We sell home therapy gear under our own brand and have it made under contract. The next product is an air-driven rehabilitation glove for people whose hand went slack or mildly stiff after a stroke. It curls and straightens the fingers and thumb for them. Start with a roomy right hand, wrist about 60 mm across. It has to go on a hand that can't help, and close by hand at the wrist and palm. We'd like 60° at the knuckles, 70° at the middle joints and 50° at the end joints of the three long fingers. The little finger needs 60° at its knuckle and 75° beyond it, the thumb 40° at its base and 50° at its end. The fastest full stroke is 5 s. Each digit should carry its 0.06 kg share of a 0.3 kg cup. A helper must be able to leave any digit out of the exercise. If that control turns, it should survive a careless 0.5 N m.

The pump unit exists and stays as it is. It gives +1 bar and -0.6 bar at up to 4 L/min through one outlet and has no other connections. Its socket is 7.7 mm in bore, with a spring ring 3 mm inside the face that lets go at about 15 N. The glove needs at least 1 m of hose. Keep the glove under 250 g, and nothing hard on a finger wider than 20 mm, or the fingers can't lie side by side. Leave a flat 50 x 30 mm on the wrist for our label. It's used indoors, against damp skin.

We expect 20,000 a year. People pay for this themselves, so it has to be cheap to make, though not flimsy. The maker moulds plastics and has a sewing room. They have no blow-moulding line, and sewing inside a closed glove finger is slow, so keep that to a minimum.

**Design reasoning**

**Push and pull on a finger**

The glove has to open a hand as well as close it, so the drive must work both ways on one air line. A flat pouch along the finger closes it well, but under vacuum it only collapses. A bellows pushes under pressure and pulls under vacuum. I put bellows on the backs of the digits: longer curls the finger, shorter straightens it. The wearer's bones are the links and the wearer's joints are the bearings. The glove needs no motor or gearing.

The 20 mm width limit sets the diameter. I take 17 mm over the crests and 11.6 mm at the roots. The mean radius less half the wall is 6.85 mm, so the working area is π x 6.85² = 147 mm². That pushes 14.7 N at 1 bar. Under vacuum the folds draw in, and I count on 92% of the area: 0.06 x 147 x 0.92 = 8.1 N.

A full 20 mm bellows would push harder, but would leave nothing for swelling and would sit higher off the finger. One of 15 mm over a 9.6 mm root has only 108 mm². With the same spring it opens a straight knuckle with about 0.083 N m about the wearer's joint. The cup and the finger's links ask for up to 0.078, which leaves almost nothing to straighten the wearer's own finger.

**Keeping the bellows from arching**

A single bellows down the whole finger would save fittings. A soft bellows under pressure bows sideways, though, at about 2π times its spring rate over its length. One of 90 mm with 29 folds bows at 2π x (2.7/29)/90 = 0.0065 N/mm², or 6.5 kPa. A knuckle bellows of 31 mm with ten folds holds to 55 kPa. That is still under the pump's 100 kPa, so on a blocked finger it bows a little and pushes less. So each joint gets its own bellows, with a bracket on either side; only the little finger's two outer joints share one. The three long fingers have three each, the thumb and little finger two, which makes thirteen bellows and eighteen brackets.

The wearer's joint lies 18.25 mm under the bellows' centre line, so 70° at a knuckle takes 1.22 x 18.25 = 22 mm of travel. From a straight moulding, all of that would be stretch. I mould the bellows bent, at 18°, 32° and 46° for the knuckle, middle and end joints. The knuckle bellows then stretches 16.6 mm into the fist and is squeezed 5.7 mm when straight. The middle one has the least room left for each fold when straight: it is squeezed from 26 to 15.8 mm over nine folds. If its last fold doesn't close at all, the others still keep 1.6 mm each, and a fold is solid at 1.5 mm.

The material is TPU of 80 Shore A with a 0.6 mm wall. Without blow moulding, it is injection moulded on a core, and the core has to come out. Inside the crests the core is about 15.6 mm across. The 6.1 mm neck could never pass it, so the other end is a wide mouth of 10.4 mm bore, which stretches by half as the bellows is blown off. The core also sizes both sealing bores. At 260,000 bellows a year, three moulds are justified.

**Holding on to cloth**

The bellows' force has to reach stretch neoprene 1.5 mm thick. I split each holder in two. A flat ABS foot is sewn on like a button while the glove's back is still an open sheet, which avoids sewing inside closed fingers. The bracket, an ABS frame 19 x 16 x 17 mm, comes last. One sideways push takes it over the foot's dovetail and over the bellows' ends, and cement fixes it to the foot.

Each end wall has a round 7.8 mm seat behind a 7.3 mm throat, and the 7.7 mm waists snap through. Because the seats are round, a bracket can sit at any roll, and one moulding, turned round, opens to either side.

Acetal couplers join the bellows inside the brackets, and a plug closes each chain. At the hand end no bracket traps the inlet nipple in the neck, so its barb has an 8 mm crest where the couplers have 7 mm.

Each cross seam on a digit lies under a bracket, where the foot bridges it. Finger sleeves are of the same stretch cloth. The cuff, palm wing and wrist flap have loop faces outward. The flap's hook tape closes on the wing, and the palm strap closes on the flap. The wrist can be let out 11 mm with the whole tape still on loop.

**One hose, five digits**

The pump has one outlet and no wiring for the glove, so solenoid valves are out. Clamps on the tubes would be cheaper, but they leave a set in silicone and show poorly whether they are shut. I buy quarter-turn air cocks with barbs for 4 mm tube, one in each line. A handle along the tube means open. At 0.5 N m each of the two stop lugs takes 500/(2 x 4.7) = 53 N on about 2.1 mm², or 25 N/mm², which acetal bears, as it yields at about 60. The ring finger's handle turns above the middle finger's, because there isn't room side by side.

A PP manifold lies in an ABS housing on the wrist. Four lines leave forward. The thumb's line leaves at the rear and loops round beside the wrist, and the supply enters at the other rear corner. Ribs in the housing squeeze both rear lines on to their barbs against a tug. The supply is 1.2 m of 4 x 6 mm polyurethane hose.

In the fist the bellows hold 147 mm² x 549 mm = 81 mL, and the lines about 20 mL. At 2 bar absolute that is 0.2 L of free air, or 2.4 L/min over 5 s. The pump has some reserve, but it delivers less as the pressure rises.

**Building and opening it**

The back is sewn flat and the feet go on. Sleeves, housing base, palm wing, flap, strap and binding follow. The manifold with its hose, valves and tubes drops into the base, and the lid is screwed down. The label covers the four screws and peels off for service. Each bellows chain is assembled on the bench, where it can be leak-tested, then laid on its digit and pushed into its line. The brackets follow. They stay cemented for good, so a burst bellows means snapping the chain sideways out of its seats, one bracket at a time.

**Against the brief**

- Travel: met at the glove's own hinges for free movement, with 70°, 80° and 60° on the long fingers, 70° and 85° on the little finger, 45° and 60° on the thumb. At the wearer's joints it is to be tested, as the brackets don't match them. In a full fist the thumb stops earlier, against the index finger.
- Push at the end of travel: to be tested. The bellows arch in the fist, and I estimate that closing torque falls to 0.03 to 0.04 N m there.
- Cup share: missed in the fist at the long fingers' knuckles. Straight, only the empty glove falls short there, by about 1%. On a straight finger, 0.06 x 9.81 x 0.114 = 0.067 N m, and the finger's own links bring it to about 0.078. The empty glove, bending in its cloth, is rated at 0.077 under vacuum. About the wearer's joint the same pull gives 0.123, which leaves 0.045 for the wearer's own finger. Whether that straightens a mildly stiff one isn't shown; the torque such a finger needs must be measured before release. In the fist the fingertip lies about 65 mm from the knuckle, so the cup asks for up to 0.06 x 9.81 x 0.065 = 0.038 and the links for more, against the 0.03 to 0.04 above. The little finger's tip then lies about 53 mm from its knuckle, so the cup asks for 0.06 x 9.81 x 0.053 = 0.031 and the links for more, which leaves next to nothing. At the long fingers' middle joints it asks for 0.06 x 9.81 x 0.058 = 0.034 and the links for more, so they aren't shown to hold it either. The long fingers' knuckle and middle bellows and the little finger's knuckle bellows still lack guides against arching, which must be worked out within the 20 mm width before release, or a closed hand may lose the cup. Unarched, the knuckle's gives (14.7 - 7.1) x 18.25 = 139 N mm, less about 59 for the cloth.
- 5 s stroke: to be tested, for the pump's reserve above.
- Leaving a digit out: met, as each digit's line has its own cock.
- 0.5 N m on the control: met at its stops. The valve hangs in its tubes, and their hold on it is to be tested.
- Width on a finger: met, 17 mm at rest.
- Wrist: met, 66 mm inside at the cuff's edge.
- Going on a hand that can't help: to be tested. The wrist and palm open wide and close by hand with hook tape, but each limp finger still has to be fed into its sleeves.
- Damp skin: to be tested, for irritation under the neoprene.
- Sewing inside closed fingers: met, there is none.
- Mass: met on paper. I budget 170 g for the glove, and its pieces add up to an estimated 190 g. The hose adds at most 1200 mm x 15.7 mm² x 1.2 g/cm³ = 23 g, which makes about 213 g against the 250.
- Hose and label: met, 1.2 m and a flat face larger than 50 x 30 mm.
- Pump socket: met, with a 7.5 mm spigot, an O-ring and a notch for the spring ring.
- Cost: not costed. Moulding and die-cutting suit the volume, but there is much sewing. The sewing time and the bought cocks must be priced before release.

Some weak spots stay open. This diameter won't open a strongly spastic hand. The brackets stand further apart than a finger's joints, and the little finger's chain lies beside its knuckle, so the glove curls a finger as a whole, not joint by joint. To match the joints, the brackets and bellows must get shorter and the little finger's chain must move over its knuckle. Neighbouring fingertips brush as they close, and the thumb meets only the index finger. The buyer must be asked whether any of this will do. The barbs' grip after the TPU has set, and the bellows' life, need tests on first samples.

design.py (build123d, millimetres) builds the pieces and their assembly, and ends with product, the parts list, where each made piece names the folder of its shop programs. Its other words: bodies: what moves as one, the first standing still; joins: how the copies of a body hold; joints: a tree, each at 0 in the pose drawn; holds_by: the pair that keeps a setting, or hand, or load; stops: copies that meet at the end of a range; order: each copy with the way it comes from, and how far; show: about six seconds of the product at work; stands: false if it is held, hung or bolted down; mounted: what a wall, door or bench holds; tube: a soft hose that may be pinched shut; flexes: a piece that bends as the hinge; slings: cloth or cord fast to two bodies; in_place: wound, tied or threaded where it sits; yearly: how many are made in a year; spec: the ratings, loads, sizes and flows of such a product; drives: what moves each axis; tools: tool points with their payload. Part 1 of 2:

FILE: design.py
"""Pneumatic hand rehabilitation glove, right hand.

Air from one hose is shared out in the wrist housing, passes a hand valve for each digit and fills a chain of bellows on
the digit's back. Pressure lengthens the bellows and curls the digit; vacuum shortens them and straightens it.
x runs across the wrist to the little finger, y to the fingertips, z out of the back of the hand.
"""

import math
from functools import cache

from build123d import *


# ---- Bellows: TPU of 80 Shore A, moulded on a core that also sizes both sealing bores ----
CREST_D, ROOT_D = 17, 11.6
CREST_R, GROOVE_R = 0.7, 0.2  # the thinnest wall that fills needs a rounder crest than a blown one
FOLD_WALL, CORE_R = 0.6, 0.15  # the wall, and the radius inside a crest
NECK_D, NECK_L = 8.5, 9
NECK_BORE = 6.1
WAIST_UNDER_WALL = 7.7  # where a neck or a fitting passes a bracket's wall; it is round, so a bracket may sit at any roll
BEAD_D, BEAD_W = 10, 1.8
# The far end is a wide mouth, which stretches by half as the bellows is blown off its core
MOUTH_D, MOUTH_L, MOUTH_BORE = 12.4, 2.2, ROOT_D - 2 * FOLD_WALL
SHOULDER_T = 0.8  # of the fitting, between the mouth and the bracket
STUB = MOUTH_L + SHOULDER_T
SPANS = {  # length of the folds along the centre line, bend, folds
    "knuckle": (31, 18, 10),
    "middle": (26, 32, 9),
    "end": (33, 46, 10),
}

# ---- Bracket ----
BRACKET_L, BRACKET_W, BRACKET_H = 19, 16, 17
FOOT = 9  # from the bellows' centre line down to the fabric
BRACKET_WALL, BRACKET_FLOOR = 1.8, 2.5
BRACKET_R, BRACKET_EDGE_R, BRACKET_DRAFT = 2, 0.7, 0.6
SLOT_W, SLOT_MOUTH, SLOT_LIP, SLOT_R = 7.3, 9, 4.5, 1  # throat, mouth, x at which the throat starts to open, radius of the lips
KEYHOLE_D = WAIST_UNDER_WALL + 0.1

# ---- Bracket foot: sewn to the open cloth like a button; the bracket slides on to its dovetail and is cemented ----
FOOT_L, FOOT_W, FOOT_T = 14.4, 9, 1.2
DOVETAIL, FOOT_LEAD, CEMENT = 30, 0.8, 0.05  # degrees; chamfer at the corners; play on each face
NEEDLE_D, NEEDLE_X, NEEDLE_Y, CHANNEL_DEEP = 1.6, 4, 9, 0.3

# ---- All mouldings ----
DRAFT, PIN_DRAFT = 1, 0.6
ROOT_R = 0.5  # in inside corners

# ---- Digits ----
DIGITS = {  # base bracket (x, y, z, yaw, pitch, roll), twist over the knuckle, bellows from the base out
    "thumb": ((-64, 60, 83, 10, -15, -88), 0, ("knuckle", "end")),
    "index": ((-34.5, 73, 115, 4, 16, -16), -5, ("knuckle", "middle", "end")),
    "middle": ((-4.5, 80.5, 123, 2, 17, 4), -19, ("knuckle", "middle", "end")),
    "ring": ((24.5, 73, 120, -1, 15, -2), -8, ("knuckle", "middle", "end")),
    "little": ((55.5, 86, 103, -7, 8, 43), -44, ("knuckle", "end")),
}
FINGERS = ("index", "middle", "ring", "little")
SLOT_SIDES = {"thumb": "RLL", "index": "LRLR", "middle": "LRLL", "ring": "LRLL", "little": "RLL"}  # where each bracket opens
AXES = {  # name, and travel from open to closed
    "thumb": (("base", 45), ("end", 60)),
    **{f: (("knuckle", 70), ("middle joint", 80), ("end joint", 60)) for f in FINGERS[:3]},
    "little": (("knuckle", 70), ("outer joint", 85)),
}
KEY_GRIP = (-7, 14)  # in the fist, the thumb's joints end here, against the side of the index finger
PINCH = {"thumb": (-2, -2), "index": (2, 20, 14)}  # where the two fingertips meet
PRESSURE, VACUUM, STROKE_S = 0.1, 0.06, 5  # N/mm2 from the pump unit, and its fastest stroke in seconds
PISTON = math.pi * ((CREST_D + ROOT_D) / 4 - FOLD_WALL / 2) ** 2  # a bellows' working area, at the middle of its folds
DRAWN_IN = 0.92  # the share of it that is left under vacuum
FOLD_SHUTS, FOLD_RESTS, FOLD_OPENS = 2.4, 2.7, 4.3  # N/mm of one fold: squeezed to the straight finger, at rest, stretched to the fist
CLOTH_RATE = 0.9  # N/mm of the neoprene between two feet

# ---- Barbs and tubes ----
TUBE_D, TUBE_BORE, HOSE_D = 7, 4, 6
SWELL = 0.6  # what a barb adds to the tube's radius
TUBE_BARB = (4.4, 5.2, 3.8, 8)  # shank, crest, tip, length; for a 4 mm bore
NECK_BARB = (6.4, 7, 6, 5.6)  # its crest stretches the neck's bore by 15%
INLET_BARB = (6.4, 8, 6, 6.5)  # no bracket traps the inlet nipple, so this barb alone holds it in the neck against the air and a tug
BARB_CONE, BARB_LAND = 3.5, 0.4
NOSE_D = 5.9  # the barb runs on under the bracket's wall, so that the neck can't fold and slip through the slot
MOUTH_BARB = (11.3, 13, 10, 4.5)  # its shank stretches the mouth by 9%; its crest snaps into the last fold and holds it against the air
MOUTH_CONE, MOUTH_CUP = 1.7, 8  # the length of that barb's cone, and its bore
AIR_D = 2.5
COUPLER_BORE, COUPLER_WAIST = 4, 3.8  # at the tip and in the middle
FLANGE_D, FLANGE_T = 9.4, BRACKET_L - 2 * NECK_L

# ---- Hand valve: a stock air cock with barbs for 4 mm tube ----
BARREL_D, BARREL_DOWN, BARREL_UP = 11, 6, 6
SEAT_D, PLUG_GRIP, END_PLAY = 7.4, 0.01, 0.15  # the seat at the air way; the greased plug is so much tight in it, and has play at each end
COLLAR_D, COLLAR_H, WAIST_D, WAIST_H = 10.6, 2, 8.2, 0.9
HUB_D, HUB_H, HUB_BORE = 12, 4, 6.6
WING_SPAN, WING_W, WING_H = 25, 4.4, 3.4
RIDGE_SPAN, RIDGE_W, RIDGE_H = 22.6, 2, 0.35  # along the wings and over the hub; a pointer of the same section lies across it
STOP_LUG, VALVE_TURN = 42, 90  # degrees
DISC_D, DISC_T = 10.8, 1
STUD_D, STUD_GRIP = 5, 0.1  # the disc comes pressed on the plug's end
VALVES = {  # x, y, z, yaw, pitch, roll; how far the handle is turned from open. The ring finger's handle turns above the middle one's
    "thumb": ((-63, 7, 84, 3, 0, -82), 0),
    "index": ((-28, 40.5, 116, 16, -10, -14), 60),
    "middle": ((-6, 41, 118.5, -8, 0, 12), 37),
    "ring": ((14.5, 39.5, 120, -21, -6, 10), 0),
    "little": ((34, 39, 114, -29, -17, 36), 0),
}
POINTS_LEFT = ("index", "middle")  # a valve goes into its line either way round

# ---- Wrist housing; its own origin is the middle of its underside ----
WRIST_TOP = 114
HOUSING_H, SEAM_Z, WALL = 16, 5.7, 1.8
HOUSING_HALF = ((0, 26, 40), (37.5, 21, 9), (42.5, -2.5, 30), (37, -23, 6))  # x, y, corner radius
LID_DRAFT, BASE_DRAFT, LID_R = 3, 3, 1.8
LABEL_INSET, LABEL_T = 4, 0.3
REVEAL = 0.5  # the groove that runs round the seam
LIP_T, LIP_H, PLAY = 1.0, 2, 0.25
PORT_Z, PORT_W, PORT_H, PORT_Y = 6.2, 9.4, 7.6, 17.5
OUTLETS = {"index": -25, "middle": -8.3, "ring": 8.3, "little": 25}
REAR_X = 25  # the thumb's line leaves on the left, the supply enters on the right
RIB_T, RIB_X = 1.2, 16.6
SCREWS = [(x, y) for x in (-RIB_X, RIB_X) for y in (15, -15)]  # between the tubes; the label peels off to reach them
SCREW_D, SCREW_L, SCREW_HEAD_D, SCREW_HEAD_H = 2.2, 9.5, 4.2, 1.8
BOSS_D, BOSS_TOP, PILOT_D, WELL_D, WELL_FLOOR = 4.8, 10.6, 1.75, 4.8, 1.4
SADDLES = {"thumb": 6.6, "supply": 6}  # bores that squeeze the two rear lines on to their barbs, against a tug
SADDLE_W, SADDLE_Y = 10, 2
SEW_HOLES, SEW_D = [(x, y) for x in (-7, -3, 3, 7) for y in (-17, 11)], 1.6

# ---- Manifold ----
MANIFOLD_L, MANIFOLD_W, MANIFOLD_H, MANIFOLD_WALL, MANIFOLD_Y = 61, 8, 9, 1.5, -3
COVER_T, COVER_SPIGOT = 1.5, 0.8

# ---- Supply hose and plug ----
THUMB_LOOP = ((-31, -38, 118), (-38, -52, 112), (-49, -56, 103), (-57, -48, 95), (-60, -33, 89))
HOSE_WAY = ((26, -38, 114), (30, -56, 80), (33, -70, 30), (36, -88, 8))  # the 1.2 m hose is drawn short
GRIP_D, GRIP_L, GRIP_RIB = 11, 9, 1.6
SOCKET_D, SPIGOT_D, SPIGOT_L = 7.7, 7.5, 12  # for the pump unit's socket
RING_BORE, RING_CORD, GROOVE_W, GLAND = 5, 1.5, 2.1, 1.2  # stock O-ring 5 x 1.5
DETENT_Y, DETENT_DEEP = 3, 0.7  # a spring ring in the socket holds the plug with 15 N and lets go at a pull
HOSE_PLUG = (40, -116, GRIP_D / 2, 187, 0, 0)

# ---- Fabric ----
# Stretch neoprene, cut flat and butt-seamed, so without allowances. The black kind has a face of unbroken loop, on which both hook tapes close.
# here one panel runs over each joint from foot to foot, and every seam between them is sewn
CLOTH = 1.5
CUFF_Y, SEAM_Y = -27, 74  # the cuff's edge, the zigzag seam
SIDE_Z, PALM_Z = 84, 70  # side seams, underside of the palm
CLEFTS = (-60, -18, 13, 43, 78)  # x between the fingers
CUFF_ROWS = {  # y: x at the left seam, points over the back, x at the right seam
    -28: (-45, ((-42, 101), (-33, 111), (-20, 113.8), (-8, 114), (4, 113.8), (13, 111), (20, 104)), 24),
    -6: (-48, ((-44, 101), (-35, 111), (-20, 113.8), (-8, 114), (5, 114), (15, 111.5), (23, 104)), 28),
    16: (-51, ((-47, 100), (-36, 110), (-20, 113.5), (-6, 114), (7, 113.8), (18, 111), (28, 102)), 33),
    40: (-54, ((-50, 96), (-38, 104), (-22, 108), (-4, 109), (15, 109), (31, 102)), 40),
    62: (-56, ((-53, 94), (-41, 99), (-26, 103), (-3, 107), (24, 106), (41, 96)), 47),
}
HAND_ROWS = {79: (-57.5, 57), 95: (-56.5, 63), 111: (-53, 70), 126: (-50, 75), 140: (-47, 77)}  # y: x at the seams; the fingers give the back
FINGER_W, FINGER_ROOT_W, TIP_R, TIP_OVER = 25, 30, 6, 3
FLAT_W = {79: 14, 95: 14, 111: 16, 126: 19, 140: 19}  # y: the width over which the back lies flat under each finger
BINDING_D = 2.4
SLEEVE_W, SLEEVE_DEEP, PULP_W = 17, 15.5, 3  # inside, unstretched
HINGE_DOWN = FOOT + CLOTH  # the empty glove bends in its cloth
JOINT_DOWN = HINGE_DOWN + SLEEVE_DEEP / 2  # worn, a digit turns about the wearer's joint, for which the bellows' stroke is sized
HEM_W, HEM_R = 24, 2
PALM_R = (14, 16)  # width of the palm's rounded sides, left and right
THUMB_BALL_R = {16: 12, 40: 8, 62: 5, 79: 4}  # y: the left side fills out over the ball of the thumb
WING_END, FLAP_END = 10, -28  # x where the two sides of the cuff end, one over the other
HOOK_T, HOOK_W, HOOK_L = 1, 24, 60
STRAP_W, STRAP_R, STRAP_ANGLE, STRAP_L, STRAP_Y = 20, 14, 55, 75, 85
TAB_W, TAB_L = 14, 26  # hooks on the strap
STITCH_W, STITCH_PITCH, THREAD_D = 3.6, 2.2, 0.5
HEM_STITCH_W, HEM_STITCH_PITCH = 1.6, 2.2
TACK_L, TACK_W, TACK_PITCH = 5, 2.5, 1.2  # at the end of each slit between two fingers
BLIND_PITCH, THUMB_FREE_Y = 4, 90  # the lengthwise seams; the thumb's ends at its joint
CROSS_STITCH_L, THUMB_SEAM_DOWN = 15, 10  # the cross seams' stitch lies under a bracket; the zigzag runs on below the side seam


# ---- Places ----
def pose(x, y, z, yaw, pitch, roll):
    return Pos(x, y, z) * Rot(0, 0, yaw) * Rot(pitch, 0, 0) * Rot(0, roll, 0)


def bend_radius(span):
    return SPANS[span][0] / math.radians(SPANS[span][1])


def along(span, part=1.0):
    """From a bellows' root to a place on its centre line."""
    return Pos(0, 0, -bend_radius(span)) * Rot(-SPANS[span][1] * part, 0, 0) * Pos(0, 0, bend_radius(span))


def across(place):
    """The plane square to a place's y axis; its normal points back."""
    return Plane(place * Rot(90, 0, 0))


def heading(place):
    return Plane(place).y_dir


HALF = Pos(0, BRACKET_L / 2, 0)
TURNED = Rot(0, 0, 180)


@cache
def brackets(digit):
    base, twist, spans = DIGITS[digit]
    places = [pose(*base)]
    for k, span in enumerate(spans):
        places.append(places[-1] * Rot(0, 0 if k else twist, 0) * HALF * along(span) * Pos(0, STUB, 0) * HALF)
    return places


def root(digit, k):
    """Where the digit's k-th bellows starts."""
    return brackets(digit)[k] * Rot(0, 0 if k else DIGITS[digit][1], 0) * HALF


def pivot(digit, k):
    """The hinge under the k-th bellows; the digit turns about its x axis, square to the bellows' bend."""
    return root(digit, k) * along(DIGITS[digit][2][k], 0.5) * Pos(0, 0, -HINGE_DOWN)


def web_y(finger):
    """Where a finger's back starts, between its foot's sewing holes."""
    return (brackets(finger)[1] * Pos(0, 0, -FOOT)).position.Y


HOUSING = Pos(0, 0, WRIST_TOP)
MANIFOLD = HOUSING * Pos(0, MANIFOLD_Y, PORT_Z)


# ---- Bellows and brackets ----
def fold(span, wall):
    """One fold, from root to root, as a solid: its outside, or with a wall the air in it."""
    length, _, count = SPANS[span]
    groove, crest = ROOT_D / 2 + GROOVE_R, CREST_D / 2 - CREST_R  # centres of the two radii
    rise, run = crest - groove, length / count / 2
    flank = math.degrees(math.atan2(rise, run) + math.asin((GROOVE_R + CREST_R) / math.hypot(rise, run)))
    tip = CORE_R if wall else CREST_R
    crest -= (wall + tip - CREST_R) / math.cos(math.radians(flank))
    bends = [(0, groove, GROOVE_R + wall, 180, -flank), (0.5, crest, tip, -flank, 2 * flank), (1, groove, GROOVE_R + wall, 180 + flank, -flank)]
    with BuildPart() as part:
        rims = []
        for at, centre, radius, start, size in bends:
            place = along(span, at / count)
            with BuildSketch(Plane(place)):
                with BuildLine():
                    arc = CenterArc((centre, 0), radius, start, size)
                    Polyline(arc @ 1, (0, (arc @ 1).Y), (0, (arc @ 0).Y), arc @ 0)
                make_face()
            revolve(axis=Axis(place.position, heading(place)))
            rims += [(across(place * Pos(0, rim.Y)), rim.X) for rim in (arc @ 0, arc @ 1)]
        for pair in (rims[1:3], rims[3:5]):
            for plane, radius in pair:
                with BuildSketch(plane):
                    Circle(radius)
            loft(ruled=True)
    return part.part


def turned(points):
    with BuildPart() as part:
        with BuildSketch():
            Polygon(*points, align=None)
        revolve(axis=Axis.Y)
    return part.part


def beaded(end):
    """From a bracket's face, along y: the waist under its wall, the bead behind the wall, and the neck up to end."""
    with BuildPart() as part:
        with BuildSketch() as outline:
            middle = BRACKET_WALL + BEAD_W / 2
            Polygon((0, 0), (WAIST_UNDER_WALL / 2, 0), (WAIST_UNDER_WALL / 2, middle), (NECK_D / 2, middle), (NECK_D / 2, end), (0, end), align=None)
            with Locations(((BEAD_D - BEAD_W) / 2, middle + END_PLAY / 3)):
                Circle(BEAD_W / 2)
            fillet(outline.vertices().filter_by_position(Axis.Y, BRACKET_WALL, middle + BEAD_W).filter_by_position(Axis.X, 0, NECK_D / 2), GROOVE_R)
        revolve(axis=Axis.Y)
    return part.part


def folds(span, wall):
    count, one = SPANS[span][2], fold(span, wall)
    with BuildPart() as part:
        with Locations(*[along(span, k / count) for k in range(count)]):
            add(one)
    return part.part


@cache
def bellows_outside(span):
    flank = SPANS[span][0] / SPANS[span][2] / 4  # the mouth grows out of the last flank
    with BuildPart() as part:
        add(folds(span, 0))
        with Locations(TURNED):
            add(beaded(NECK_L))
        with Locations(along(span)):
            add(turned([(0, -flank), (MOUTH_D / 2, -flank), (MOUTH_D / 2, MOUTH_L), (0, MOUTH_L)]))
    return part.part


@cache
def bellows_air(span, past):
    """The room in a bellows, which is the mould's core; it runs on past the mouth."""
    with BuildPart() as part:
        add(folds(span, FOLD_WALL))
        with Locations(Rot(90, 0, 0)):
            Cylinder(CREST_D / 2, 2 * FOLD_WALL, mode=Mode.SUBTRACT)
        add(turned([(0, -NECK_L), (NECK_BORE / 2, -NECK_L), (NECK_BORE / 2, 1), (0, 1)]))
        with Locations(along(span)):
            add(turned([(0, 0), (MOUTH_BORE / 2, 0), (MOUTH_BORE / 2, MOUTH_L + past), (0, MOUTH_L + past)]))
    return part.part


def make_bellows(span):
    with BuildPart() as part:
        add(bellows_outside(span))
        add(bellows_air(span, 1), mode=Mode.SUBTRACT)
    return part.part


def keyhole():
    """The round seat of a waist, with the slot through which it snaps in from +x."""
    with BuildSketch() as sketch:
        Circle(KEYHOLE_D / 2)
        upper = [(0, SLOT_W / 2), (SLOT_LIP, SLOT_W / 2), (BRACKET_W / 2 - SLOT_R, SLOT_MOUTH / 2 - SLOT_R / 2), (BRACKET_W / 2 + SLOT_R, SLOT_MOUTH / 2 + SLOT_R)]
        Polygon(*[(x, -z) for x, z in upper], *upper[::-1], align=None)
        fillet(sketch.vertices().filter_by_position(Axis.X, 0, BRACKET_W / 2), SLOT_R)
    return sketch.sketch


def dovetail(play):
    """Across a foot, larger by play; it stands on the cloth."""
    top = FOOT_L / 2 + 2 * play
    sole = top - (FOOT_T + play) * math.tan(math.radians(DOVETAIL))
    with BuildSketch() as sketch:
        Polygon((-sole, 0), (sole, 0), (top, FOOT_T + play), (-top, FOOT_T + play), align=None)
    return sketch.sketch


def foot_groove():
    """It opens on the slots' side, so that one push takes a bracket over its foot and its necks; its end is the stop."""
    with BuildPart() as part:
        for run in (0, BRACKET_W):
            with BuildSketch(Plane.YZ.offset(run - FOOT_W / 2)):
                with Locations((0, -FOOT)):
                    add(dovetail(CEMENT + run * math.tan(math.radians(BRACKET_DRAFT))))
        loft(ruled=True)
    return part.part


def bracket_window():
    height = BRACKET_H - BRACKET_WALL - BRACKET_FLOOR
    with BuildPart() as part:
        with BuildSketch(Plane.YZ):
            with Locations((0, BRACKET_FLOOR + height / 2 - FOOT)):
                RectangleRounded(BRACKET_L - 2 * BRACKET_WALL, height, 0.6)
        extrude(amount=BRACKET_W / 2 + 1, both=True, taper=-BRACKET_DRAFT)
    return part.part


def make_bracket():
    with BuildPart() as part:
        with BuildSketch(Plane.YZ):
            with Locations((0, BRACKET_H / 2 - FOOT)):
                RectangleRounded(BRACKET_L, BRACKET_H, BRACKET_R)
        extrude(amount=BRACKET_W / 2, both=True, taper=BRACKET_DRAFT)
        fillet([e for x in (0, -1) for e in part.faces().sort_by(Axis.X)[x].edges()], BRACKET_EDGE_R)
        add(bracket_window(), mode=Mode.SUBTRACT)
        extrude(Plane.XZ * keyhole(), amount=BRACKET_L, both=True, mode=Mode.SUBTRACT)
        add(foot_groove(), mode=Mode.SUBTRACT)
    return part.part


def thread_channels():
    with BuildPart() as part:
        with BuildSketch(Plane.XY.offset(FOOT_T)):
            with GridLocations(0, NEEDLE_Y, 1, 2):
                SlotCenterToCenter(NEEDLE_X, NEEDLE_D + CHANNEL_DEEP)
        extrude(amount=-CHANNEL_DEEP)
    return part.part


def make_bracket_foot():
    with BuildPart() as part:
        with BuildSketch() as plan:
            Rectangle(FOOT_W, FOOT_L)
            chamfer(plan.vertices(), FOOT_LEAD)
        extrude(amount=FOOT_T)
        extrude(Plane.YZ * dovetail(0), amount=FOOT_W, both=True, mode=Mode.INTERSECT)
        add(thread_channels(), mode=Mode.SUBTRACT)
        with GridLocations(NEEDLE_X, NEEDLE_Y, 2, 2):
            Hole(NEEDLE_D / 2)
    return part.part


# ---- Fittings; each lies along y ----
def barb(sizes, start, cone=BARB_CONE):
    """Half outline of a barb that stands out from y = start."""
    shank, crest, tip, length = sizes
    back = start + length - cone
    return [(shank / 2, start), (shank / 2, back), (crest / 2, back), (crest / 2, back + BARB_LAND), (tip / 2, start + length)]


def behind(points):
    return [(r, -y) for r, y in points[::-1]]


FLANGE = [(FLANGE_D / 2, -FLANGE_T / 2), (FLANGE_D / 2, FLANGE_T / 2)]
NECK_TIP, TUBE_TIP = FLANGE_T / 2 + NECK_L, FLANGE_T / 2 + TUBE_BARB[3]
NECK_SPIGOT = [*barb(NECK_BARB, FLANGE_T / 2), (NOSE_D / 2, NECK_TIP)]
INLET_SPIGOT = [*barb(INLET_BARB, FLANGE_T / 2), (NOSE_D / 2, NECK_TIP)]
MOUTH_ROOT = BRACKET_L / 2 + SHOULDER_T
MOUTH_TIP = MOUTH_ROOT + MOUTH_BARB[3]
PLUG_END, PLUG_FLOOR = -3.5, 1.5  # y of a tip plug's closed end, and its thickness


def mouth_spigot(end):
    """The rear half of a fitting, up to y = end: the barb for a bellows' mouth, its shoulder, and the waist and bead that the bracket holds."""
    with BuildPart() as part:
        shoulder = [(0, BRACKET_L / 2), (MOUTH_D / 2, BRACKET_L / 2), (MOUTH_D / 2, MOUTH_ROOT)]
        add(turned(behind([*shoulder, *barb(MOUTH_BARB, MOUTH_ROOT, MOUTH_CONE), (0, MOUTH_TIP)])))
        with Locations((0, -BRACKET_L / 2)):
            add(beaded(BRACKET_L / 2 + end))
    return part.part


def mouth_bore(end):
    cup = [(MOUTH_CUP / 2, MOUTH_ROOT + 1.6), (MOUTH_CUP / 2 + 0.1, MOUTH_TIP), (0, MOUTH_TIP)]
    return turned([*behind([(COUPLER_BORE / 2, BRACKET_L / 2), *cup]), (COUPLER_WAIST / 2, end), (0, end)])


def make_coupler():
    with BuildPart() as part:
        add(mouth_spigot(-FLANGE_T / 2))
        add(turned([(0, -FLANGE_T / 2), *FLANGE, *NECK_SPIGOT, (COUPLER_BORE / 2, NECK_TIP), (COUPLER_WAIST / 2, 0), (0, 0)]))
        add(mouth_bore(0), mode=Mode.SUBTRACT)
    return part.part


def make_inlet_nipple():
    bore = [(COUPLER_BORE / 2, NECK_TIP), (COUPLER_WAIST / 2, 2), (AIR_D / 2, FLANGE_T / 2), (AIR_D / 2, -TUBE_TIP)]
    return turned([*behind(barb(TUBE_BARB, FLANGE_T / 2)), *FLANGE, *INLET_SPIGOT, *bore])


def make_tip_plug():
    with BuildPart() as part:
        add(mouth_spigot(PLUG_END))
        fillet(part.faces().sort_by(Axis.Y)[-1].edges(), 2 * ROOT_R)
        add(mouth_bore(PLUG_END - PLUG_FLOOR), mode=Mode.SUBTRACT)
    return part.part


GROOVE_Y = GRIP_L + SPIGOT_L / 2
PLUG_TIP = GRIP_L + SPIGOT_L


def make_hose_plug():
    r, floor, detent = SPIGOT_D / 2, SOCKET_D / 2 - GLAND, GRIP_L + DETENT_Y
    ribs = [k * (GRIP_L - GRIP_RIB) / 2 for k in range(3)]
    grip = [point for y in ribs for point in ((r, y), (GRIP_D / 2, y + 0.1), (GRIP_D / 2, y + GRIP_RIB - 0.1), (r, y + GRIP_RIB))]
    notch = [(r, detent - DETENT_DEEP - 0.2), (r - DETENT_DEEP, detent - 0.2), (r - DETENT_DEEP, detent + 0.2), (r, detent + DETENT_DEEP + 0.2)]
    groove = [(r, GROOVE_Y), (floor, GROOVE_Y), (floor, GROOVE_Y + GROOVE_W), (r, GROOVE_Y + GROOVE_W)]
    nose = [(r, PLUG_TIP - 1.5), (r - 0.8, PLUG_TIP), (AIR_D / 2 + 0.25, PLUG_TIP), (AIR_D / 2, 0), (AIR_D / 2, -TUBE_BARB[3])]
    return turned([*behind(barb(TUBE_BARB, 0)), *grip, *notch, *groove, *nose])


def make_o_ring():
    with BuildPart() as part:
        Torus((RING_BORE + RING_CORD) / 2, RING_CORD / 2)
    return part.part


def spout(start):
    """A tube barb that grows out of a wall at y = start."""
    return turned([(0, start - 1), (TUBE_BARB[0] / 2, start - 1), *barb(TUBE_BARB, start)[1:], (0, start + TUBE_BARB[3])])


def air_way(start):
    """The cored bore of a spout, from y = 0 to the barb's tip."""
    with BuildPart() as part:
        with BuildSketch(Plane.XZ.offset(-start - TUBE_BARB[3])):
            Circle(AIR_D / 2)
        extrude(amount=start + TUBE_BARB[3], taper=PIN_DRAFT)
    return part.part


# ---- Hand valve: the air runs along y, the plug stands along z ----
def seat_r(z):
    return SEAT_D / 2 + z * math.tan(math.radians(PIN_DRAFT))


def sector(radius, start, angle):
    with BuildSketch() as sketch:
        with BuildLine():
            arc = CenterArc((0, 0), radius, start, angle)
            Polyline(arc @ 1, (0, 0), arc @ 0)
        make_face()
    return sketch.sketch


def make_valve_body():
    top = BARREL_UP + COLLAR_H
    with BuildPart() as part:
        for height in (BARREL_UP, -BARREL_DOWN):
            with BuildSketch():
                Circle(BARREL_D / 2)
            extrude(amount=height, taper=DRAFT)
        with Locations(Pos(), TURNED):
            add(spout(BARREL_D / 2))
        with BuildSketch(Plane.XY.offset(BARREL_UP)):  # stop lugs
            with PolarLocations(0, 2):
                add(sector(COLLAR_D / 2, 90, STOP_LUG))
            Circle(WAIST_D / 2, mode=Mode.SUBTRACT)
        extrude(amount=COLLAR_H - 0.1)
        with BuildSketch(Plane.XZ):
            Polygon((0, -BARREL_DOWN), (seat_r(-BARREL_DOWN), -BARREL_DOWN), (seat_r(top), top), (0, top), align=None)
        revolve(axis=Axis.Z, mode=Mode.SUBTRACT)
        with Locations(Pos(), TURNED):
            add(air_way(BARREL_D / 2), mode=Mode.SUBTRACT)
    return part.part


COLLAR_Z, DISC_Z = BARREL_UP + END_PLAY, -BARREL_DOWN - END_PLAY
HUB_Z = COLLAR_Z + COLLAR_H + WAIST_H
HUB_TOP, STUD_END = HUB_Z + HUB_H, DISC_Z - DISC_T
CORE_Z = AIR_D / 2 + 1.4  # floor of the hub's hollow


def make_valve_plug():
    with BuildPart() as part:
        with BuildSketch(Plane.XZ):
            stud = [(0, STUD_END), (STUD_D / 2, STUD_END), (STUD_D / 2, DISC_Z)]
            cone = [(seat_r(z) + PLUG_GRIP / 2, z) for z in (DISC_Z, COLLAR_Z)]
            collar = [(COLLAR_D / 2, COLLAR_Z), (COLLAR_D / 2, COLLAR_Z + COLLAR_H), (WAIST_D / 2, COLLAR_Z + COLLAR_H), (WAIST_D / 2, HUB_Z)]
            hub = [(HUB_D / 2 - 0.4, HUB_Z), (HUB_D / 2, HUB_Z + 0.4), (HUB_D / 2, HUB_TOP - 0.5), (HUB_D / 2 - 0.5, HUB_TOP), (0, HUB_TOP)]
            Polygon(*stud, *cone, *collar, *hub, align=None)
        revolve(axis=Axis.Z)
        with BuildPart() as wings:
            with BuildSketch(Plane.XY.offset(HUB_Z + (HUB_H - WING_H) / 2)):
                SlotOverall(WING_SPAN, WING_W, rotation=90)
            extrude(amount=WING_H)
            fillet(wings.edges().filter_by(Plane.XY), 0.6)
        with BuildPart() as ridges:
            with BuildSketch(Plane.XY.offset(HUB_TOP + RIDGE_H)):
                SlotOverall(RIDGE_SPAN, RIDGE_W, rotation=90)
                with Locations((HUB_D / 2 - 0.3, 0)):
                    Rectangle(HUB_D / 4, RIDGE_W, align=(Align.MAX, Align.CENTER))
            extrude(amount=-WING_H / 2)
            fillet(ridges.edges().group_by(Axis.Z)[-1], RIDGE_H - 0.05)
        with BuildSketch(Plane.XY.offset(COLLAR_Z)):  # the ways of the body's stop lugs
            with PolarLocations(0, 2):
                add(sector(COLLAR_D, 90, VALVE_TURN + STOP_LUG))
            Circle(WAIST_D / 2 - 0.3, mode=Mode.SUBTRACT)
        extrude(amount=COLLAR_H, mode=Mode.SUBTRACT)
        with BuildSketch(Plane.XZ):
            Polygon((0, CORE_Z), (1.2, CORE_Z), (2.2, CORE_Z + 1), (2.6, HUB_Z), (HUB_BORE / 2 - 0.2, HUB_Z + 1), (HUB_BORE / 2, HUB_TOP + 1), (0, HUB_TOP + 1), align=None)
        revolve(axis=Axis.Z, mode=Mode.SUBTRACT)
        with Locations(Plane.XZ):
            Hole(AIR_D / 2)
    return part.part


def make_valve_disc():
    with BuildPart() as part:
        with BuildSketch():
            Circle(DISC_D / 2)
        extrude(amount=-DISC_T)
        chamfer(part.faces().sort_by(Axis.Z)[0].edges(), 0.3)
        Hole((STUD_D - STUD_GRIP) / 2)
    return part.part


# ---- Wrist housing ----
def housing_outline(inset=0.0):
    corners = [*HOUSING_HALF, *[(-x, y, r) for x, y, r in HOUSING_HALF[:0:-1]]][::-1]
    with BuildSketch() as sketch:
        Polygon(*[c[:2] for c in corners], align=None)
        for x, y, r in corners:
            fillet(sketch.vertices().sort_by_distance((x, y, 0))[0], r)
        if inset:
            offset(amount=-inset)
    return sketch.sketch


def ports(opens):
    """The six openings for the tubes, which the seam halves; opens: up (1) in the base, down (-1) in the lid."""
    with BuildPart() as part:
        for x, side in [*[(x, -1) for x in OUTLETS.values()], (-REAR_X, 1), (REAR_X, 1)]:
            with BuildSketch(Plane.XZ.offset(side * PORT_Y)):
                with Locations((x, SEAM_Z + opens * PORT_H / 2)):
                    RectangleRounded(PORT_W, 2 * PORT_H, PORT_H / 2)
            extrude(amount=side * 10)
    return part.part


LID_UNDER = HOUSING_H - LABEL_T - WALL
MANIFOLD_TOP = WALL + MANIFOLD_H


def saddles(start, end):
    """One half of the two rear lines' grips, from one height to another."""
    with BuildPart() as part:
        for line, bore in SADDLES.items():
            place = Pos(0, MANIFOLD_Y) * SPOUTS[line] * Pos(0, MANIFOLD_W / 2 + SADDLE_Y)
            with BuildSketch(Plane(Pos(0, 0, start) * place)):
                Rectangle(SADDLE_W, RIB_T)
            extrude(amount=end - start, taper=PIN_DRAFT)
            with BuildSketch(across(Pos(0, 0, PORT_Z) * place)):
                Circle(bore / 2)
            extrude(amount=RIB_T, both=True, mode=Mode.SUBTRACT)
    return part.part


def lid_room():
    with BuildPart() as part:
        extrude(Plane.XY.offset(SEAM_Z) * housing_outline(WALL), amount=LID_UNDER - SEAM_Z, taper=LID_DRAFT)
        fillet(part.faces().sort_by(Axis.Z)[-1].edges(), 0.8)
    return part.part


def lid_wells():
    """The recess for the label and the wells for the screws' heads."""
    with BuildPart() as part:
        extrude(Plane.XY.offset(HOUSING_H - LABEL_T) * housing_outline(LABEL_INSET - PLAY), amount=1)
        with Locations(*[(x, y, BOSS_TOP + WELL_FLOOR) for x, y in SCREWS]):
            Cone(WELL_D / 2, WELL_D / 2 + 0.12, HOUSING_H - BOSS_TOP - WELL_FLOOR, align=(Align.CENTER, Align.CENTER, Align.MIN))
            Cylinder(SCREW_D / 2 + PLAY, WELL_FLOOR, align=(Align.CENTER, Align.CENTER, Align.MAX))
    return part.part


def make_housing_lid():
    with BuildPart() as part:
        extrude(Plane.XY.offset(SEAM_Z) * housing_outline(), amount=HOUSING_H - SEAM_Z, taper=LID_DRAFT)
        fillet(part.faces().sort_by(Axis.Z)[-1].edges(), LID_R)
        add(lid_room(), mode=Mode.SUBTRACT)
        with BuildSketch(Plane.XY.offset(LID_UNDER)):
            with Locations(*SCREWS):
                Circle(WELL_D / 2 + 1.3)
        extrude(amount=BOSS_TOP - LID_UNDER, taper=DRAFT)
        fillet(part.edges(Select.LAST).group_by(Axis.Z)[-1], ROOT_R)
        with BuildSketch(Plane.XY.offset(LID_UNDER)):  # ribs that hold the manifold down
            with Locations((-RIB_X, MANIFOLD_Y), (RIB_X, MANIFOLD_Y)):
                Rectangle(RIB_T, MANIFOLD_W)
        extrude(amount=MANIFOLD_TOP + COVER_T + PLAY - LID_UNDER, taper=DRAFT)
        add(saddles(LID_UNDER, PORT_Z + PLAY))
        add(lid_wells(), mode=Mode.SUBTRACT)
        add(ports(-1), mode=Mode.SUBTRACT)
    return part.part


def make_housing_base():
    with BuildPart() as part:
        extrude(Plane.XY.offset(SEAM_Z - REVEAL) * housing_outline(), amount=REVEAL - SEAM_Z, taper=BASE_DRAFT)
        fillet(part.faces().sort_by(Axis.Z)[0].edges(), 1.2)
        extrude(Plane.XY.offset(SEAM_Z - REVEAL) * housing_outline(REVEAL), amount=REVEAL, taper=LID_DRAFT)
        extrude(Plane.XY.offset(SEAM_Z) * housing_outline(WALL + PLAY), amount=LIP_H, taper=LID_DRAFT)
        extrude(Plane.XY.offset(WALL) * housing_outline(WALL + PLAY + LIP_T + 0.2), amount=SEAM_Z + LIP_H, taper=-DRAFT, mode=Mode.SUBTRACT)
        with BuildSketch(Plane.XY.offset(WALL)):
            with Locations(*SCREWS):
                Circle(BOSS_D / 2 + 0.1)
        extrude(amount=BOSS_TOP - WALL, taper=DRAFT)
        fillet(part.edges().filter_by_position(Axis.Z, WALL - 0.01, WALL + 0.01), ROOT_R)
        with BuildSketch(Plane.XY.offset(WALL)):  # fences round the manifold
            with Locations((0, MANIFOLD_Y)):
                with GridLocations(2 * RIB_X, MANIFOLD_W + RIB_T + 2 * PLAY, 2, 2):
                    Rectangle(5, RIB_T)
                with GridLocations(MANIFOLD_L + RIB_T + 2 * PLAY, 0, 2, 1):
                    Rectangle(RIB_T, 5)
        extrude(amount=2.5, taper=DRAFT * 2)
        add(saddles(WALL, PORT_Z - PLAY))
        with Locations(*[(x, y, BOSS_TOP) for x, y in SCREWS]):
            Cone(PILOT_D / 2 - 0.05, PILOT_D / 2 + 0.05, BOSS_TOP - WALL, align=(Align.CENTER, Align.CENTER, Align.MAX), mode=Mode.SUBTRACT)
            Cone(PILOT_D / 2 - 0.1, SCREW_D / 2 + 0.15, 0.5, align=(Align.CENTER, Align.CENTER, Align.MAX), mode=Mode.SUBTRACT)
        with Locations(*[(x, y, WALL) for x, y in SEW_HOLES]):
            Hole(SEW_D / 2, WALL)
        add(ports(1), mode=Mode.SUBTRACT)
    return part.part


def make_label():
    with BuildPart() as part:
        extrude(housing_outline(LABEL_INSET), amount=LABEL_T)
    return part.part


def make_screw():
    with BuildPart() as part:
        with BuildSketch(Plane.XZ):
            shank = [(0, -SCREW_L), (0.2, -SCREW_L), (SCREW_D / 2, 1.8 - SCREW_L), (SCREW_D / 2, 0)]
            Polygon(*shank, (SCREW_HEAD_D / 2, 0), (SCREW_HEAD_D / 2, 1), (1.4, SCREW_HEAD_H), (0, SCREW_HEAD_H), align=None)
        revolve(axis=Axis.Z)
        with BuildSketch(Plane.XY.offset(SCREW_HEAD_H)):
            Rectangle(2, 0.5)
            Rectangle(0.5, 2)
        extrude(amount=-1, mode=Mode.SUBTRACT)
    return part.part


# The manifold's origin lies on the level of its six barbs.
SPOUTS = {**{f: Pos(x, 0, 0) for f, x in OUTLETS.items()}, "thumb": Pos(-REAR_X, 0, 0) * TURNED, "supply": Pos(REAR_X, 0, 0) * TURNED}
MANIFOLD_LOW, MANIFOLD_RIM = WALL - PORT_Z, MANIFOLD_TOP - PORT_Z


def manifold_room():
    with BuildPart() as part:
        with BuildSketch(Plane.XY.offset(MANIFOLD_RIM)):
            RectangleRounded(MANIFOLD_L - 2 * MANIFOLD_WALL, MANIFOLD_W - 2 * MANIFOLD_WALL, 1)
        extrude(amount=MANIFOLD_WALL - MANIFOLD_H, taper=DRAFT)
        fillet(part.faces().sort_by(Axis.Z)[0].edges(), ROOT_R)
    return part.part


def make_manifold():
    with BuildPart() as part:
        for height in (MANIFOLD_RIM, MANIFOLD_LOW):
            with BuildSketch():
                RectangleRounded(MANIFOLD_L, MANIFOLD_W, 2.5)
            extrude(amount=height, taper=DRAFT)
        with Locations(*SPOUTS.values()):
            add(spout(MANIFOLD_W / 2))
        add(manifold_room(), mode=Mode.SUBTRACT)
        with Locations(*SPOUTS.values()):
            add(air_way(MANIFOLD_W / 2), mode=Mode.SUBTRACT)
    return part.part


def make_manifold_cover():
    with BuildPart() as part:
        with BuildSketch():
            RectangleRounded(MANIFOLD_L - 0.2, MANIFOLD_W - 0.2, 2.4)
        extrude(amount=COVER_T, taper=DRAFT)
        with BuildSketch():  # the spigot guides the cover on to the rim, to which it is hot-plate welded
            RectangleRounded(MANIFOLD_L - 2 * MANIFOLD_WALL - PLAY, MANIFOLD_W - 2 * MANIFOLD_WALL - PLAY, 1)
        extrude(amount=-COVER_SPIGOT, taper=DRAFT * 3)
    return part.part


# ---- Tubes, drawn where they lie ----
def make_tube(start, end, via=(), outside=TUBE_D):
    """From the root of one barb to the root of another; both places look out along their barbs."""
    r, length = outside / 2, TUBE_BARB[3]
    with BuildPart() as swelling:
        with BuildSketch():
            with BuildLine():
                Polyline((r - 0.05, length - 0.1), (0, length - 0.1), (0, 0), (r + SWELL / 2, 0))
                Spline((r + SWELL / 2, 0), (r + SWELL, length - BARB_CONE), (r - 0.05, length - 0.1))
            make_face()
        revolve(axis=Axis.Y)
    first, last = ((place * Pos(0, length, 0)).position for place in (start, end))

    def rod(radius, past):
        with BuildPart() as part:
            with BuildLine():
                Line(start.position - heading(start) * past, first)
                Spline(first, *via, last, tangents=(heading(start), -heading(end)), tangent_scalars=(1, 1))
                Line(last, end.position - heading(end) * past)
            with BuildSketch(across(start * Pos(0, -past, 0))):
                Circle(radius)
            sweep()
        return part.part

    with BuildPart() as part:
        add(rod(r, -0.5))
        with Locations(start, end):
            add(swelling.part)
        add(rod(TUBE_BORE / 2, 1), mode=Mode.SUBTRACT)
    return part.part


def manifold_barb(line):
    return MANIFOLD * SPOUTS[line] * Pos(0, MANIFOLD_W / 2, 0)


def valve(digit):
    return pose(*VALVES[digit][0])


def make_feed_tube(digit):
    return make_tube(manifold_barb(digit), valve(digit) * TURNED * Pos(0, BARREL_D / 2, 0), [(-REAR_X - 1, -24, WRIST_TOP + PORT_Z), *THUMB_LOOP] if digit == "thumb" else ())


def make_digit_tube(digit):
    return make_tube(valve(digit) * Pos(0, BARREL_D / 2, 0), brackets(digit)[0] * TURNED * Pos(0, FLANGE_T / 2, 0))


def make_supply_hose():
    return make_tube(manifold_barb("supply"), pose(*HOSE_PLUG) * TURNED, [(REAR_X, -24, WRIST_TOP + PORT_Z), *HOSE_WAY], HOSE_D)


# ---- The back of the hand ----
def under_finger(digit, y, side):
    """x and z of the fabric under a finger's bellows at y, some way to the side of its centre line."""
    _, twist, (span, *_) = DIGITS[digit]
    first, second = brackets(digit)[:2]
    places = [first * Pos(0, -20, 0), first * HALF, *[root(digit, 0) * along(span, k / 8) * Rot(0, twist * (k / 8 - 1), 0) for k in range(1, 9)], second * Pos(0, 20, 0)]
    line = [(place * Pos(side, 0, -FOOT)).position for place in places]
    a, b = next((a, b) for a, b in zip(line, line[1:]) if b.Y >= y)
    point = a + (b - a) * ((y - a.Y) / (b.Y - a.Y))
    return point.X, point.Z


def between(steps, points, y):
    """The point at y on a smooth line through points that lie at those steps."""
    k = min(sum(step <= y for step in steps), len(steps) - 1) - 1
    slope = lambda i: (points[min(i + 1, len(steps) - 1)] - points[max(i - 1, 0)]) / (steps[min(i + 1, len(steps) - 1)] - steps[max(i - 1, 0)])
    h = steps[k + 1] - steps[k]
    t = (y - steps[k]) / h
    return (points[k] * (1 + 2 * t) + slope(k) * h * t) * (1 - t) ** 2 + (points[k + 1] * (3 - 2 * t) + slope(k + 1) * h * (t - 1)) * t * t


@cache
def back_rows():
    """The outside of the back, as a row of points at each y; its sides run on upright past the side seams."""
    crowns = dict(CUFF_ROWS)
    for y, (left, right) in HAND_ROWS.items():
        over = [under_finger(f, y, side * FLAT_W[y] / 2) for f in FINGERS for side in (-1, 0, 1)]
        shoulder = (left + (over[0][0] - left) * 0.3, SIDE_Z + (over[0][1] - SIDE_Z) * 0.68)
        crowns[y] = (left, [shoulder, *over], right)
    rows = []
    for y, (left, over, right) in crowns.items():
        sides = [[(x, SIDE_Z - drop) for drop in (8, 4, 0)] for x in (left, right)]
        curve = Edge.make_spline([Vector(x, y, z) for x, z in (*sides[0], *over, *sides[1][::-1])], [Vector(0, 0, 1), Vector(0, 0, -1)])
        rows.append([curve @ (k / 48) for k in range(49)])
    steps, even = list(crowns), []
    for k in range(21):
        y = steps[0] + (steps[-1] - steps[0]) * k / 20
        even.append([between(steps, line, y) for line in zip(*rows)])
    return even


@cache
def hand_form(inset):
    """The back of the hand as a solid, smaller all round by inset."""
    rows, sections = back_rows(), []
    for k, row in enumerate(rows):
        points = []
        for i, point in enumerate(row):
            way = (row[min(i + 1, len(row) - 1)] - row[max(i - 1, 0)]).normalized()
            inward = Vector(way.Z, 0, -way.X)
            run = rows[min(k + 1, len(rows) - 1)][i] - rows[max(k - 1, 0)][i]
            points.append(point + inward * inset * math.hypot(1, run.dot(inward) / run.Y))
        sections.append(Wire([Edge.make_spline(points, parameters=list(range(len(points)))), Edge.make_line(points[-1], points[0])]))
    return Solid.make_loft(sections)


def back_panel(y0, y1, x0=CLEFTS[0], x1=CLEFTS[-1]):
    with BuildPart() as part:
        add(hand_form(0))
        with Locations((x0, y0, SIDE_Z)):
            Box(x1 - x0, y1 - y0, 60, align=(Align.MIN,) * 3, mode=Mode.INTERSECT)
        add(hand_form(CLOTH), mode=Mode.SUBTRACT)
    return part.part


def make_cuff():
    return back_panel(CUFF_Y, SEAM_Y)


@cache
def make_knuckle_panel(finger):
    k = FINGERS.index(finger)
    return back_panel(SEAM_Y, web_y(finger), *CLEFTS[k : k + 2])


# ---- The palm side ----
@cache
def palm_form(inset, drop, skirt=0):
    """The palm side of the cuff as a solid, smaller by inset, its underside lower by drop."""
    sections = []
    for y, (left, *_, right) in list({**CUFF_ROWS, **HAND_ROWS}.items())[: len(CUFF_ROWS) + 1]:
        wide = THUMB_BALL_R.get(y, PALM_R[0])
        low, a, b = PALM_Z - drop + inset, left + wide, right - PALM_R[1]
        with BuildSketch(Plane.XZ.offset(-y)) as section:
            with BuildLine():
                one = EllipticalCenterArc((a, SIDE_Z), wide - inset, SIDE_Z - low, start_angle=180, arc_size=90)
                two = EllipticalCenterArc((b, SIDE_Z), PALM_R[1] - inset, SIDE_Z - low, start_angle=270, arc_size=90)
                Line(one @ 1, two @ 0)
                Polyline(two @ 1, two @ 1 + (0, 5), one @ 0 + (0, 5), one @ 0)
            make_face()
        sections.append(section.sketch.face().outer_wire())
    return Solid.make_loft(sections)


def palm_panel(x0, x1, drop):
    with BuildPart() as part:
        add(palm_form(0, drop))
        with Locations((x0, CUFF_Y, SIDE_Z)):
            Box(x1 - x0, SEAM_Y - CUFF_Y, 40, align=(Align.MIN, Align.MIN, Align.MAX), mode=Mode.INTERSECT)
        add(palm_form(CLOTH, drop), mode=Mode.SUBTRACT)
    return part.part

FLAP_DROP = CLOTH + HOOK_T


def make_palm_wing():
    return palm_panel(CLEFTS[0], WING_END, 0)


def make_wrist_flap():
    return palm_panel(FLAP_END, CLEFTS[-1], FLAP_DROP)


def make_cuff_binding():
    """Tape folded round the cuff's edge, from the end of the palm wing over the back to the end of the flap."""
    rows, (left, *_, right) = back_rows(), next(iter(CUFF_ROWS.values()))
    edge = Edge.make_spline(rows[0])
    crown = [edge @ (k / 24) + Vector((edge % (k / 24)).Z, 0, -(edge % (k / 24)).X) * CLOTH / 2 for k in range(3, 22)]

    def palm(side, centre, end, drop):
        wide, deep = PALM_R[side > 0] - CLOTH / 2, SIDE_Z - PALM_Z + drop - CLOTH / 2
        turn = [(centre + side * wide * math.cos(a), SIDE_Z - deep * math.sin(a)) for a in map(math.radians, (15, 40, 65, 90))]
        return turn + [(centre + (end - centre) * k / 6, SIDE_Z - deep) for k in range(1, 7)]

    points = [*palm(-1, left + PALM_R[0], WING_END - 4, 0)[::-1], *[(p.X, p.Z) for p in crown], *palm(1, right - PALM_R[1], FLAP_END, FLAP_DROP)]
    with BuildPart() as part:
        with BuildLine():
            line = Spline([(x, CUFF_Y - BINDING_D / 2 + 0.3, z) for x, z in points])
        with BuildSketch(Plane(line @ 0, z_dir=line % 0)):
            Circle(BINDING_D / 2)
        sweep()
    return part.part


def make_hook_tape(length=HOOK_L, width=HOOK_W):
    with BuildPart() as part:
        with BuildSketch():
            RectangleRounded(length, width, 4)
        extrude(amount=HOOK_T)
    return part.part


STRAP_Z = PALM_Z - FLAP_DROP - HOOK_T - CLOTH
STRAP_KNEE = Pos(-STRAP_R - STRAP_W / 2, 0, 0) * Rot(0, 0, 180 + STRAP_ANGLE)


def strap_place():
    """The strap is sewn under the edge of the little finger's knuckle panel."""
    (y0, (_, x0)), (y1, (_, x1)) = list(HAND_ROWS.items())[:2]
    slope = (x1 - x0) / (y1 - y0)
    return pose(x0 + slope * (STRAP_Y - y0), STRAP_Y, STRAP_Z, -math.degrees(math.atan(slope)), 0, 0)


def make_palm_strap():
    with BuildPart() as part:
        with BuildSketch(Plane.XZ):
            with Locations((-STRAP_R, STRAP_R)):
                add(sector(STRAP_R, 270, 90))
                Circle(STRAP_R - CLOTH, mode=Mode.SUBTRACT)
            with Locations((0, STRAP_R)):
                Rectangle(CLOTH, SIDE_Z - STRAP_Z - STRAP_R, align=(Align.MAX, Align.MIN))
        extrude(amount=STRAP_W / 2, both=True)
        with BuildSketch():
            with Locations((-STRAP_R, 0)):
                Rectangle(STRAP_W / 2, STRAP_W, align=(Align.MAX, Align.CENTER))
            with Locations(STRAP_KNEE * Pos(STRAP_L / 2, 0)):
                SlotCenterToCenter(STRAP_L, STRAP_W)
        extrude(amount=CLOTH)
    return part.part


def zigzag(turns, width, pitch):
    """A thread through its turning places; the x axis of each lies across the seam, its z axis along it."""
    rims = [Wire.make_ellipse(math.hypot(1, 2 * width / pitch) * THREAD_D / 2, THREAD_D / 2, turn) for turn in turns]
    stitches = [Face.make_surface_from_curves(a.edge(), b.edge()) for a, b in zip(rims, rims[1:])]
    skin = Shell([Face(rims[0]), *stitches, Face(rims[-1])])
    return Solid(skin if Solid(skin).volume > 0 else Shell(skin.wrapped.Reversed()))


def make_seam_thread():
    """The zigzag that joins the orange back to the cuff, and the thumb's web to the palm wing."""
    rows, palm = back_rows(), palm_form(0, 0)
    steps, sides = [row[0].Y for row in rows], []
    for y in (SEAM_Y - STITCH_W / 2, SEAM_Y + STITCH_W / 2):
        below = [palm.find_intersection_points(Axis((CLEFTS[0], y, SIDE_Z - THUMB_SEAM_DOWN * k / 3), (1, 0, 0)))[0][0] for k in (3, 2, 1)]
        sides.append(Edge.make_spline(below + [between(steps, line, y) for line in zip(*rows)][2:-2]))
    count = round(2 * sides[0].length / STITCH_PITCH)
    turns = []
    for k in range(1, count):
        point, way = sides[k % 2] @ (k / count), sides[k % 2] % (k / count)
        under_foot = any(abs((brackets(f)[0].inverse() * Pos(point)).position.X) < BRACKET_W / 2 + 1 for f in ("index", "middle", "ring"))
        proud = Vector(-way.Z, 0, way.X) * (-THREAD_D / 2 if under_foot else 0.1)
        turns.append(Plane(point + proud, (0, 1, 0), (way.X, 0, way.Z)))
    with BuildPart() as part:
        add(zigzag(turns, STITCH_W, STITCH_PITCH))
    return part.part


def on_back(x, y):
    """A place on the outside of the back; its x axis runs along the hand."""
    point, normal = hand_form(0).find_intersection_points(Axis((x, y, 2 * WRIST_TOP), (0, 0, -1)))[0]
    return Plane(point, normal.cross(Axis.X.direction), normal).location


def make_blind_stitch(finger):
    """Closes the butt seam on the thumb's side of a knuckle panel from the inside, drawn flush into the foam so that it doesn't rub.

    Between two fingers it ends in a bar tack on the outside, at the root of their slit.
    """
    column = FINGERS.index(finger)
    side = make_knuckle_panel(finger).faces().sort_by(Axis.X)[0]
    seam = side.edges().sort_by(SortBy.LENGTH)[-2:].sort_by_distance((0, side.center().Y, PALM_Z))[0]
    inside = hand_form(CLOTH).faces().sort_by(SortBy.AREA)[-1]
    end = min(web_y(finger), web_y(FINGERS[column - 1])) if column else THUMB_FREE_Y
    count, turns = round(2 * seam.length / BLIND_PITCH), []
    for k in range(count + 1):
        point, run = seam @ (k / count), seam % (k / count)
        outward = inside.normal_at(point)
        bite = outward.cross(run).normalized()
        if point.Y < end:
            turns.append(Plane(point + outward * THREAD_D / 2 + bite * STITCH_W * (k % 2 - 0.5), bite, run))
    with BuildPart() as part:
        add(zigzag(turns, STITCH_W, BLIND_PITCH))
        if column:
            with Locations(on_back(CLEFTS[column], end - TACK_L / 2 - THREAD_D)):
                add(straight_stitch(TACK_L, TACK_W, TACK_PITCH, 0.1))
    return part.part


def straight_stitch(length, width, pitch, height):
    """A zigzag along x."""
    count = round(2 * length / pitch)
    turns = [Plane((length * (k / count - 0.5), width * (k % 2 - 0.5), height), (0, 1, 0), (1, 0, 0)) for k in range(count + 1)]
    with BuildPart() as part:
        add(zigzag(turns, width, pitch))
    return part.part


def make_cross_stitch():
    """Joins two panels across a digit, on the outside and under the bracket, where the pull runs."""
    return straight_stitch(CROSS_STITCH_L, STITCH_W, STITCH_PITCH, -THREAD_D / 2)


# ---- Finger backs and sleeves; each but the middle sleeve has its origin in the middle of a bracket ----
def spine(span, before, after, down):
    """The line that runs over a joint, so far under the bellows' centre line."""
    at = lambda place: (place * Pos(0, 0, -down)).position
    end = HALF * along(span)
    with BuildLine() as line:
        Line(at(Pos(0, -before, 0)), at(HALF))
        ThreePointArc(at(HALF), at(HALF * along(span, 0.5)), at(end))
        Line(at(end), at(end * Pos(0, after, 0)))
    return line.wire()


def run_out(tip):
    """From the end of a bend to the next seam, or to the fingertip."""
    return STUB + (BRACKET_L + TIP_OVER if tip else BRACKET_L / 2)


def finger_back(span, tip, before=0.0, width=FINGER_W):
    after = run_out(tip)
    with BuildPart() as part:
        with BuildSketch(across(Pos(0, -before, -FOOT - CLOTH / 2))) as section:
            Rectangle(width, CLOTH)
        sweep(section.sketch, spine(span, before, after, FOOT))
        if tip:
            end = Plane(HALF * along(span) * Pos(0, after, -FOOT))
            fillet(part.edges().filter_by(Axis(end.origin, end.z_dir)).sort_by_distance(end.origin)[:2], TIP_R)
    return part.part


def make_finger_back(finger="middle"):
    """From the root of the finger over its next joint. The three long fingers share one pattern, which narrows to the tip back's width."""
    span, last = DIGITS[finger][2][1], len(DIGITS[finger][2]) == 2
    with BuildPart() as part:
        add(finger_back(span, last, BRACKET_L, FINGER_W if last else FINGER_ROOT_W + 2))
        if not last:
            end = (HALF * along(span) * Pos(0, run_out(last), -FOOT)).position.Y
            with BuildSketch():
                side = [(FINGER_ROOT_W / 2, -NEEDLE_Y / 2), (FINGER_W / 2, end)]
                Polygon(*side, *[(-x, y) for x, y in side[::-1]], align=None)
            extrude(amount=-SPANS[span][0] * 2, mode=Mode.INTERSECT)
        split(bisect_by=across(brackets(finger)[1].inverse() * Pos(0, web_y(finger), 0)), keep=Keep.BOTTOM)
    return part.part


def make_tip_back():
    return finger_back("end", True)


def make_hem_thread(span, tip):
    """The overlock that sews a sleeve's hems to the back of the finger: a row on each side, or one that runs round the tip."""
    inset = (FINGER_W - HEM_W + HEM_STITCH_W + THREAD_D) / 2
    line = spine(span, 1, run_out(tip), FOOT - 0.1)
    x, end = FINGER_W / 2 - inset, line.length - inset
    with BuildLine() as rows:  # on the flat cloth
        if tip:
            FilletPolyline((-x, 0), (-x, end), (x, end), (x, 0), radius=TIP_R - inset)
        else:
            for side in (-x, x):
                Line((side, 0), (side, line.length))
    with BuildPart() as part:
        for row in Wire.combine(rows.edges()):
            count, turns = round(2 * row.length / HEM_STITCH_PITCH), []
            for k in range(count + 1):
                run = row % (k / count)
                bite = row @ (k / count) + Vector(run.Y, -run.X) * HEM_STITCH_W * (k % 2 - 0.5)
                cloth = Plane(line @ (bite.Y / line.length), (1, 0, 0), Vector(1, 0, 0).cross(line % (bite.Y / line.length)))
                turns.append(Plane(cloth.location * Plane((bite.X, 0), (run.Y, -run.X), run).location))
            add(zigzag(turns, HEM_STITCH_W, HEM_STITCH_PITCH))
    return part.part


def make_thumb_web():
    """From the cuff to the thumb's middle bracket, under the edge of the back."""
    home = brackets("thumb")[0].inverse()
    with BuildPart() as part:
        add(finger_back("knuckle", False, width=FINGER_W + 2))
        split(bisect_by=across(home * Pos(0, SEAM_Y, 0)), keep=Keep.BOTTOM)
        split(bisect_by=Plane(home * Pos(0, 0, SIDE_Z)), keep=Keep.BOTTOM)
    return part.part


POCKET = STUB + 7  # from the end of the bend to where the sleeve's end starts to round


def finger_section(deep, out):
    """Across the underside of a finger, flaring into the hems; out: so much larger all round."""
    half, r = SLEEVE_W / 2 + out, HEM_R - out
    with BuildSketch() as sketch:
        with BuildLine():
            side = EllipticalCenterArc((PULP_W / 2, -HEM_R), half - PULP_W / 2, deep + out - HEM_R, start_angle=270, arc_size=90)
            flare = CenterArc((half + r, -HEM_R), r, 90, 90)
            Polyline(flare @ 0, (FINGER_W, -out), (FINGER_W, 2), (0, 2), (0, -deep - out), side @ 0)
        make_face()
        mirror(about=Plane.YZ)
    return sketch.sketch


def sleeve_section(pad):
    """Across a sleeve, with its hems; as a pad, the form that it is steamed on."""
    with BuildSketch() as sketch:
        add(finger_section(SLEEVE_DEEP, 0 if pad else CLOTH))
        if not pad:
            add(finger_section(SLEEVE_DEEP, 0), mode=Mode.SUBTRACT)
    return sketch.sketch


def sleeve_body(span, tip, pad=False):
    down, section = FOOT + CLOTH, sleeve_section(pad)
    after = POCKET if tip else 30
    with BuildPart() as part:
        sweep(across(Pos(0, -5, -down)) * section, spine(span, 5, after, down))
        if tip:
            end = HALF * along(span) * Pos(0, after, -down)
            half = split(section, bisect_by=Plane.YZ, mode=Mode.PRIVATE)
            revolve(across(end) * half, Axis(end.position, Plane(end).z_dir), 180)
    return part.part


def make_sleeve(span, tip):
    # Its palm side is cut as long as its hems, and gathers as the finger bends; the gathers are not drawn
    # The open one is drawn from its far end.
    start = 0 if tip else -STUB
    end = (HALF * along(span) * Pos(0, STUB + BRACKET_L if tip else BRACKET_L / 2, -FOOT - CLOTH)).position.Y
    with BuildPart() as part:
        add(sleeve_body(span, tip))
        with Locations((0, start)):
            Box(HEM_W, end - start, 80, align=(Align.CENTER, Align.MIN, Align.MAX), mode=Mode.INTERSECT)
    return part.part


# ---- Which copy lies where ----
JOINTS = [(d, k) for d, (_, _, spans) in DIGITS.items() for k in range(len(spans))]
SEATS = [(d, k) for d, (_, _, spans) in DIGITS.items() for k in range(len(spans) + 1)]
BELLOWS = {span: [(d, k) for d, k in JOINTS if DIGITS[d][2][k] == span] for span in SPANS}
TIP_BACKS = [(d, k) for d, k in BELLOWS["end"] if d != "little"]
COUPLED = [(d, k) for d, k in JOINTS if k]


def seat(digit, k):
    return brackets(digit)[k] * (TURNED if SLOT_SIDES[digit][k] == "L" else Pos())


def handle(digit):
    return valve(digit) * Rot(0, 0, -VALVES[digit][1]) * (TURNED if digit in POINTS_LEFT else Pos())


if __name__ == "__main__":
    bellows = {span: make_bellows(span) for span in SPANS}
    bracket, foot, coupler, nipple, tip_plug = make_bracket(), make_bracket_foot(), make_coupler(), make_inlet_nipple(), make_tip_plug()
    valve_body, valve_plug, valve_disc = make_valve_body(), make_valve_plug(), make_valve_disc()
    long_back, cross_stitch = make_finger_back(), make_cross_stitch()
    tip_back, tip_sleeve, middle_sleeve = make_tip_back(), make_sleeve("end", True), make_sleeve("middle", False)
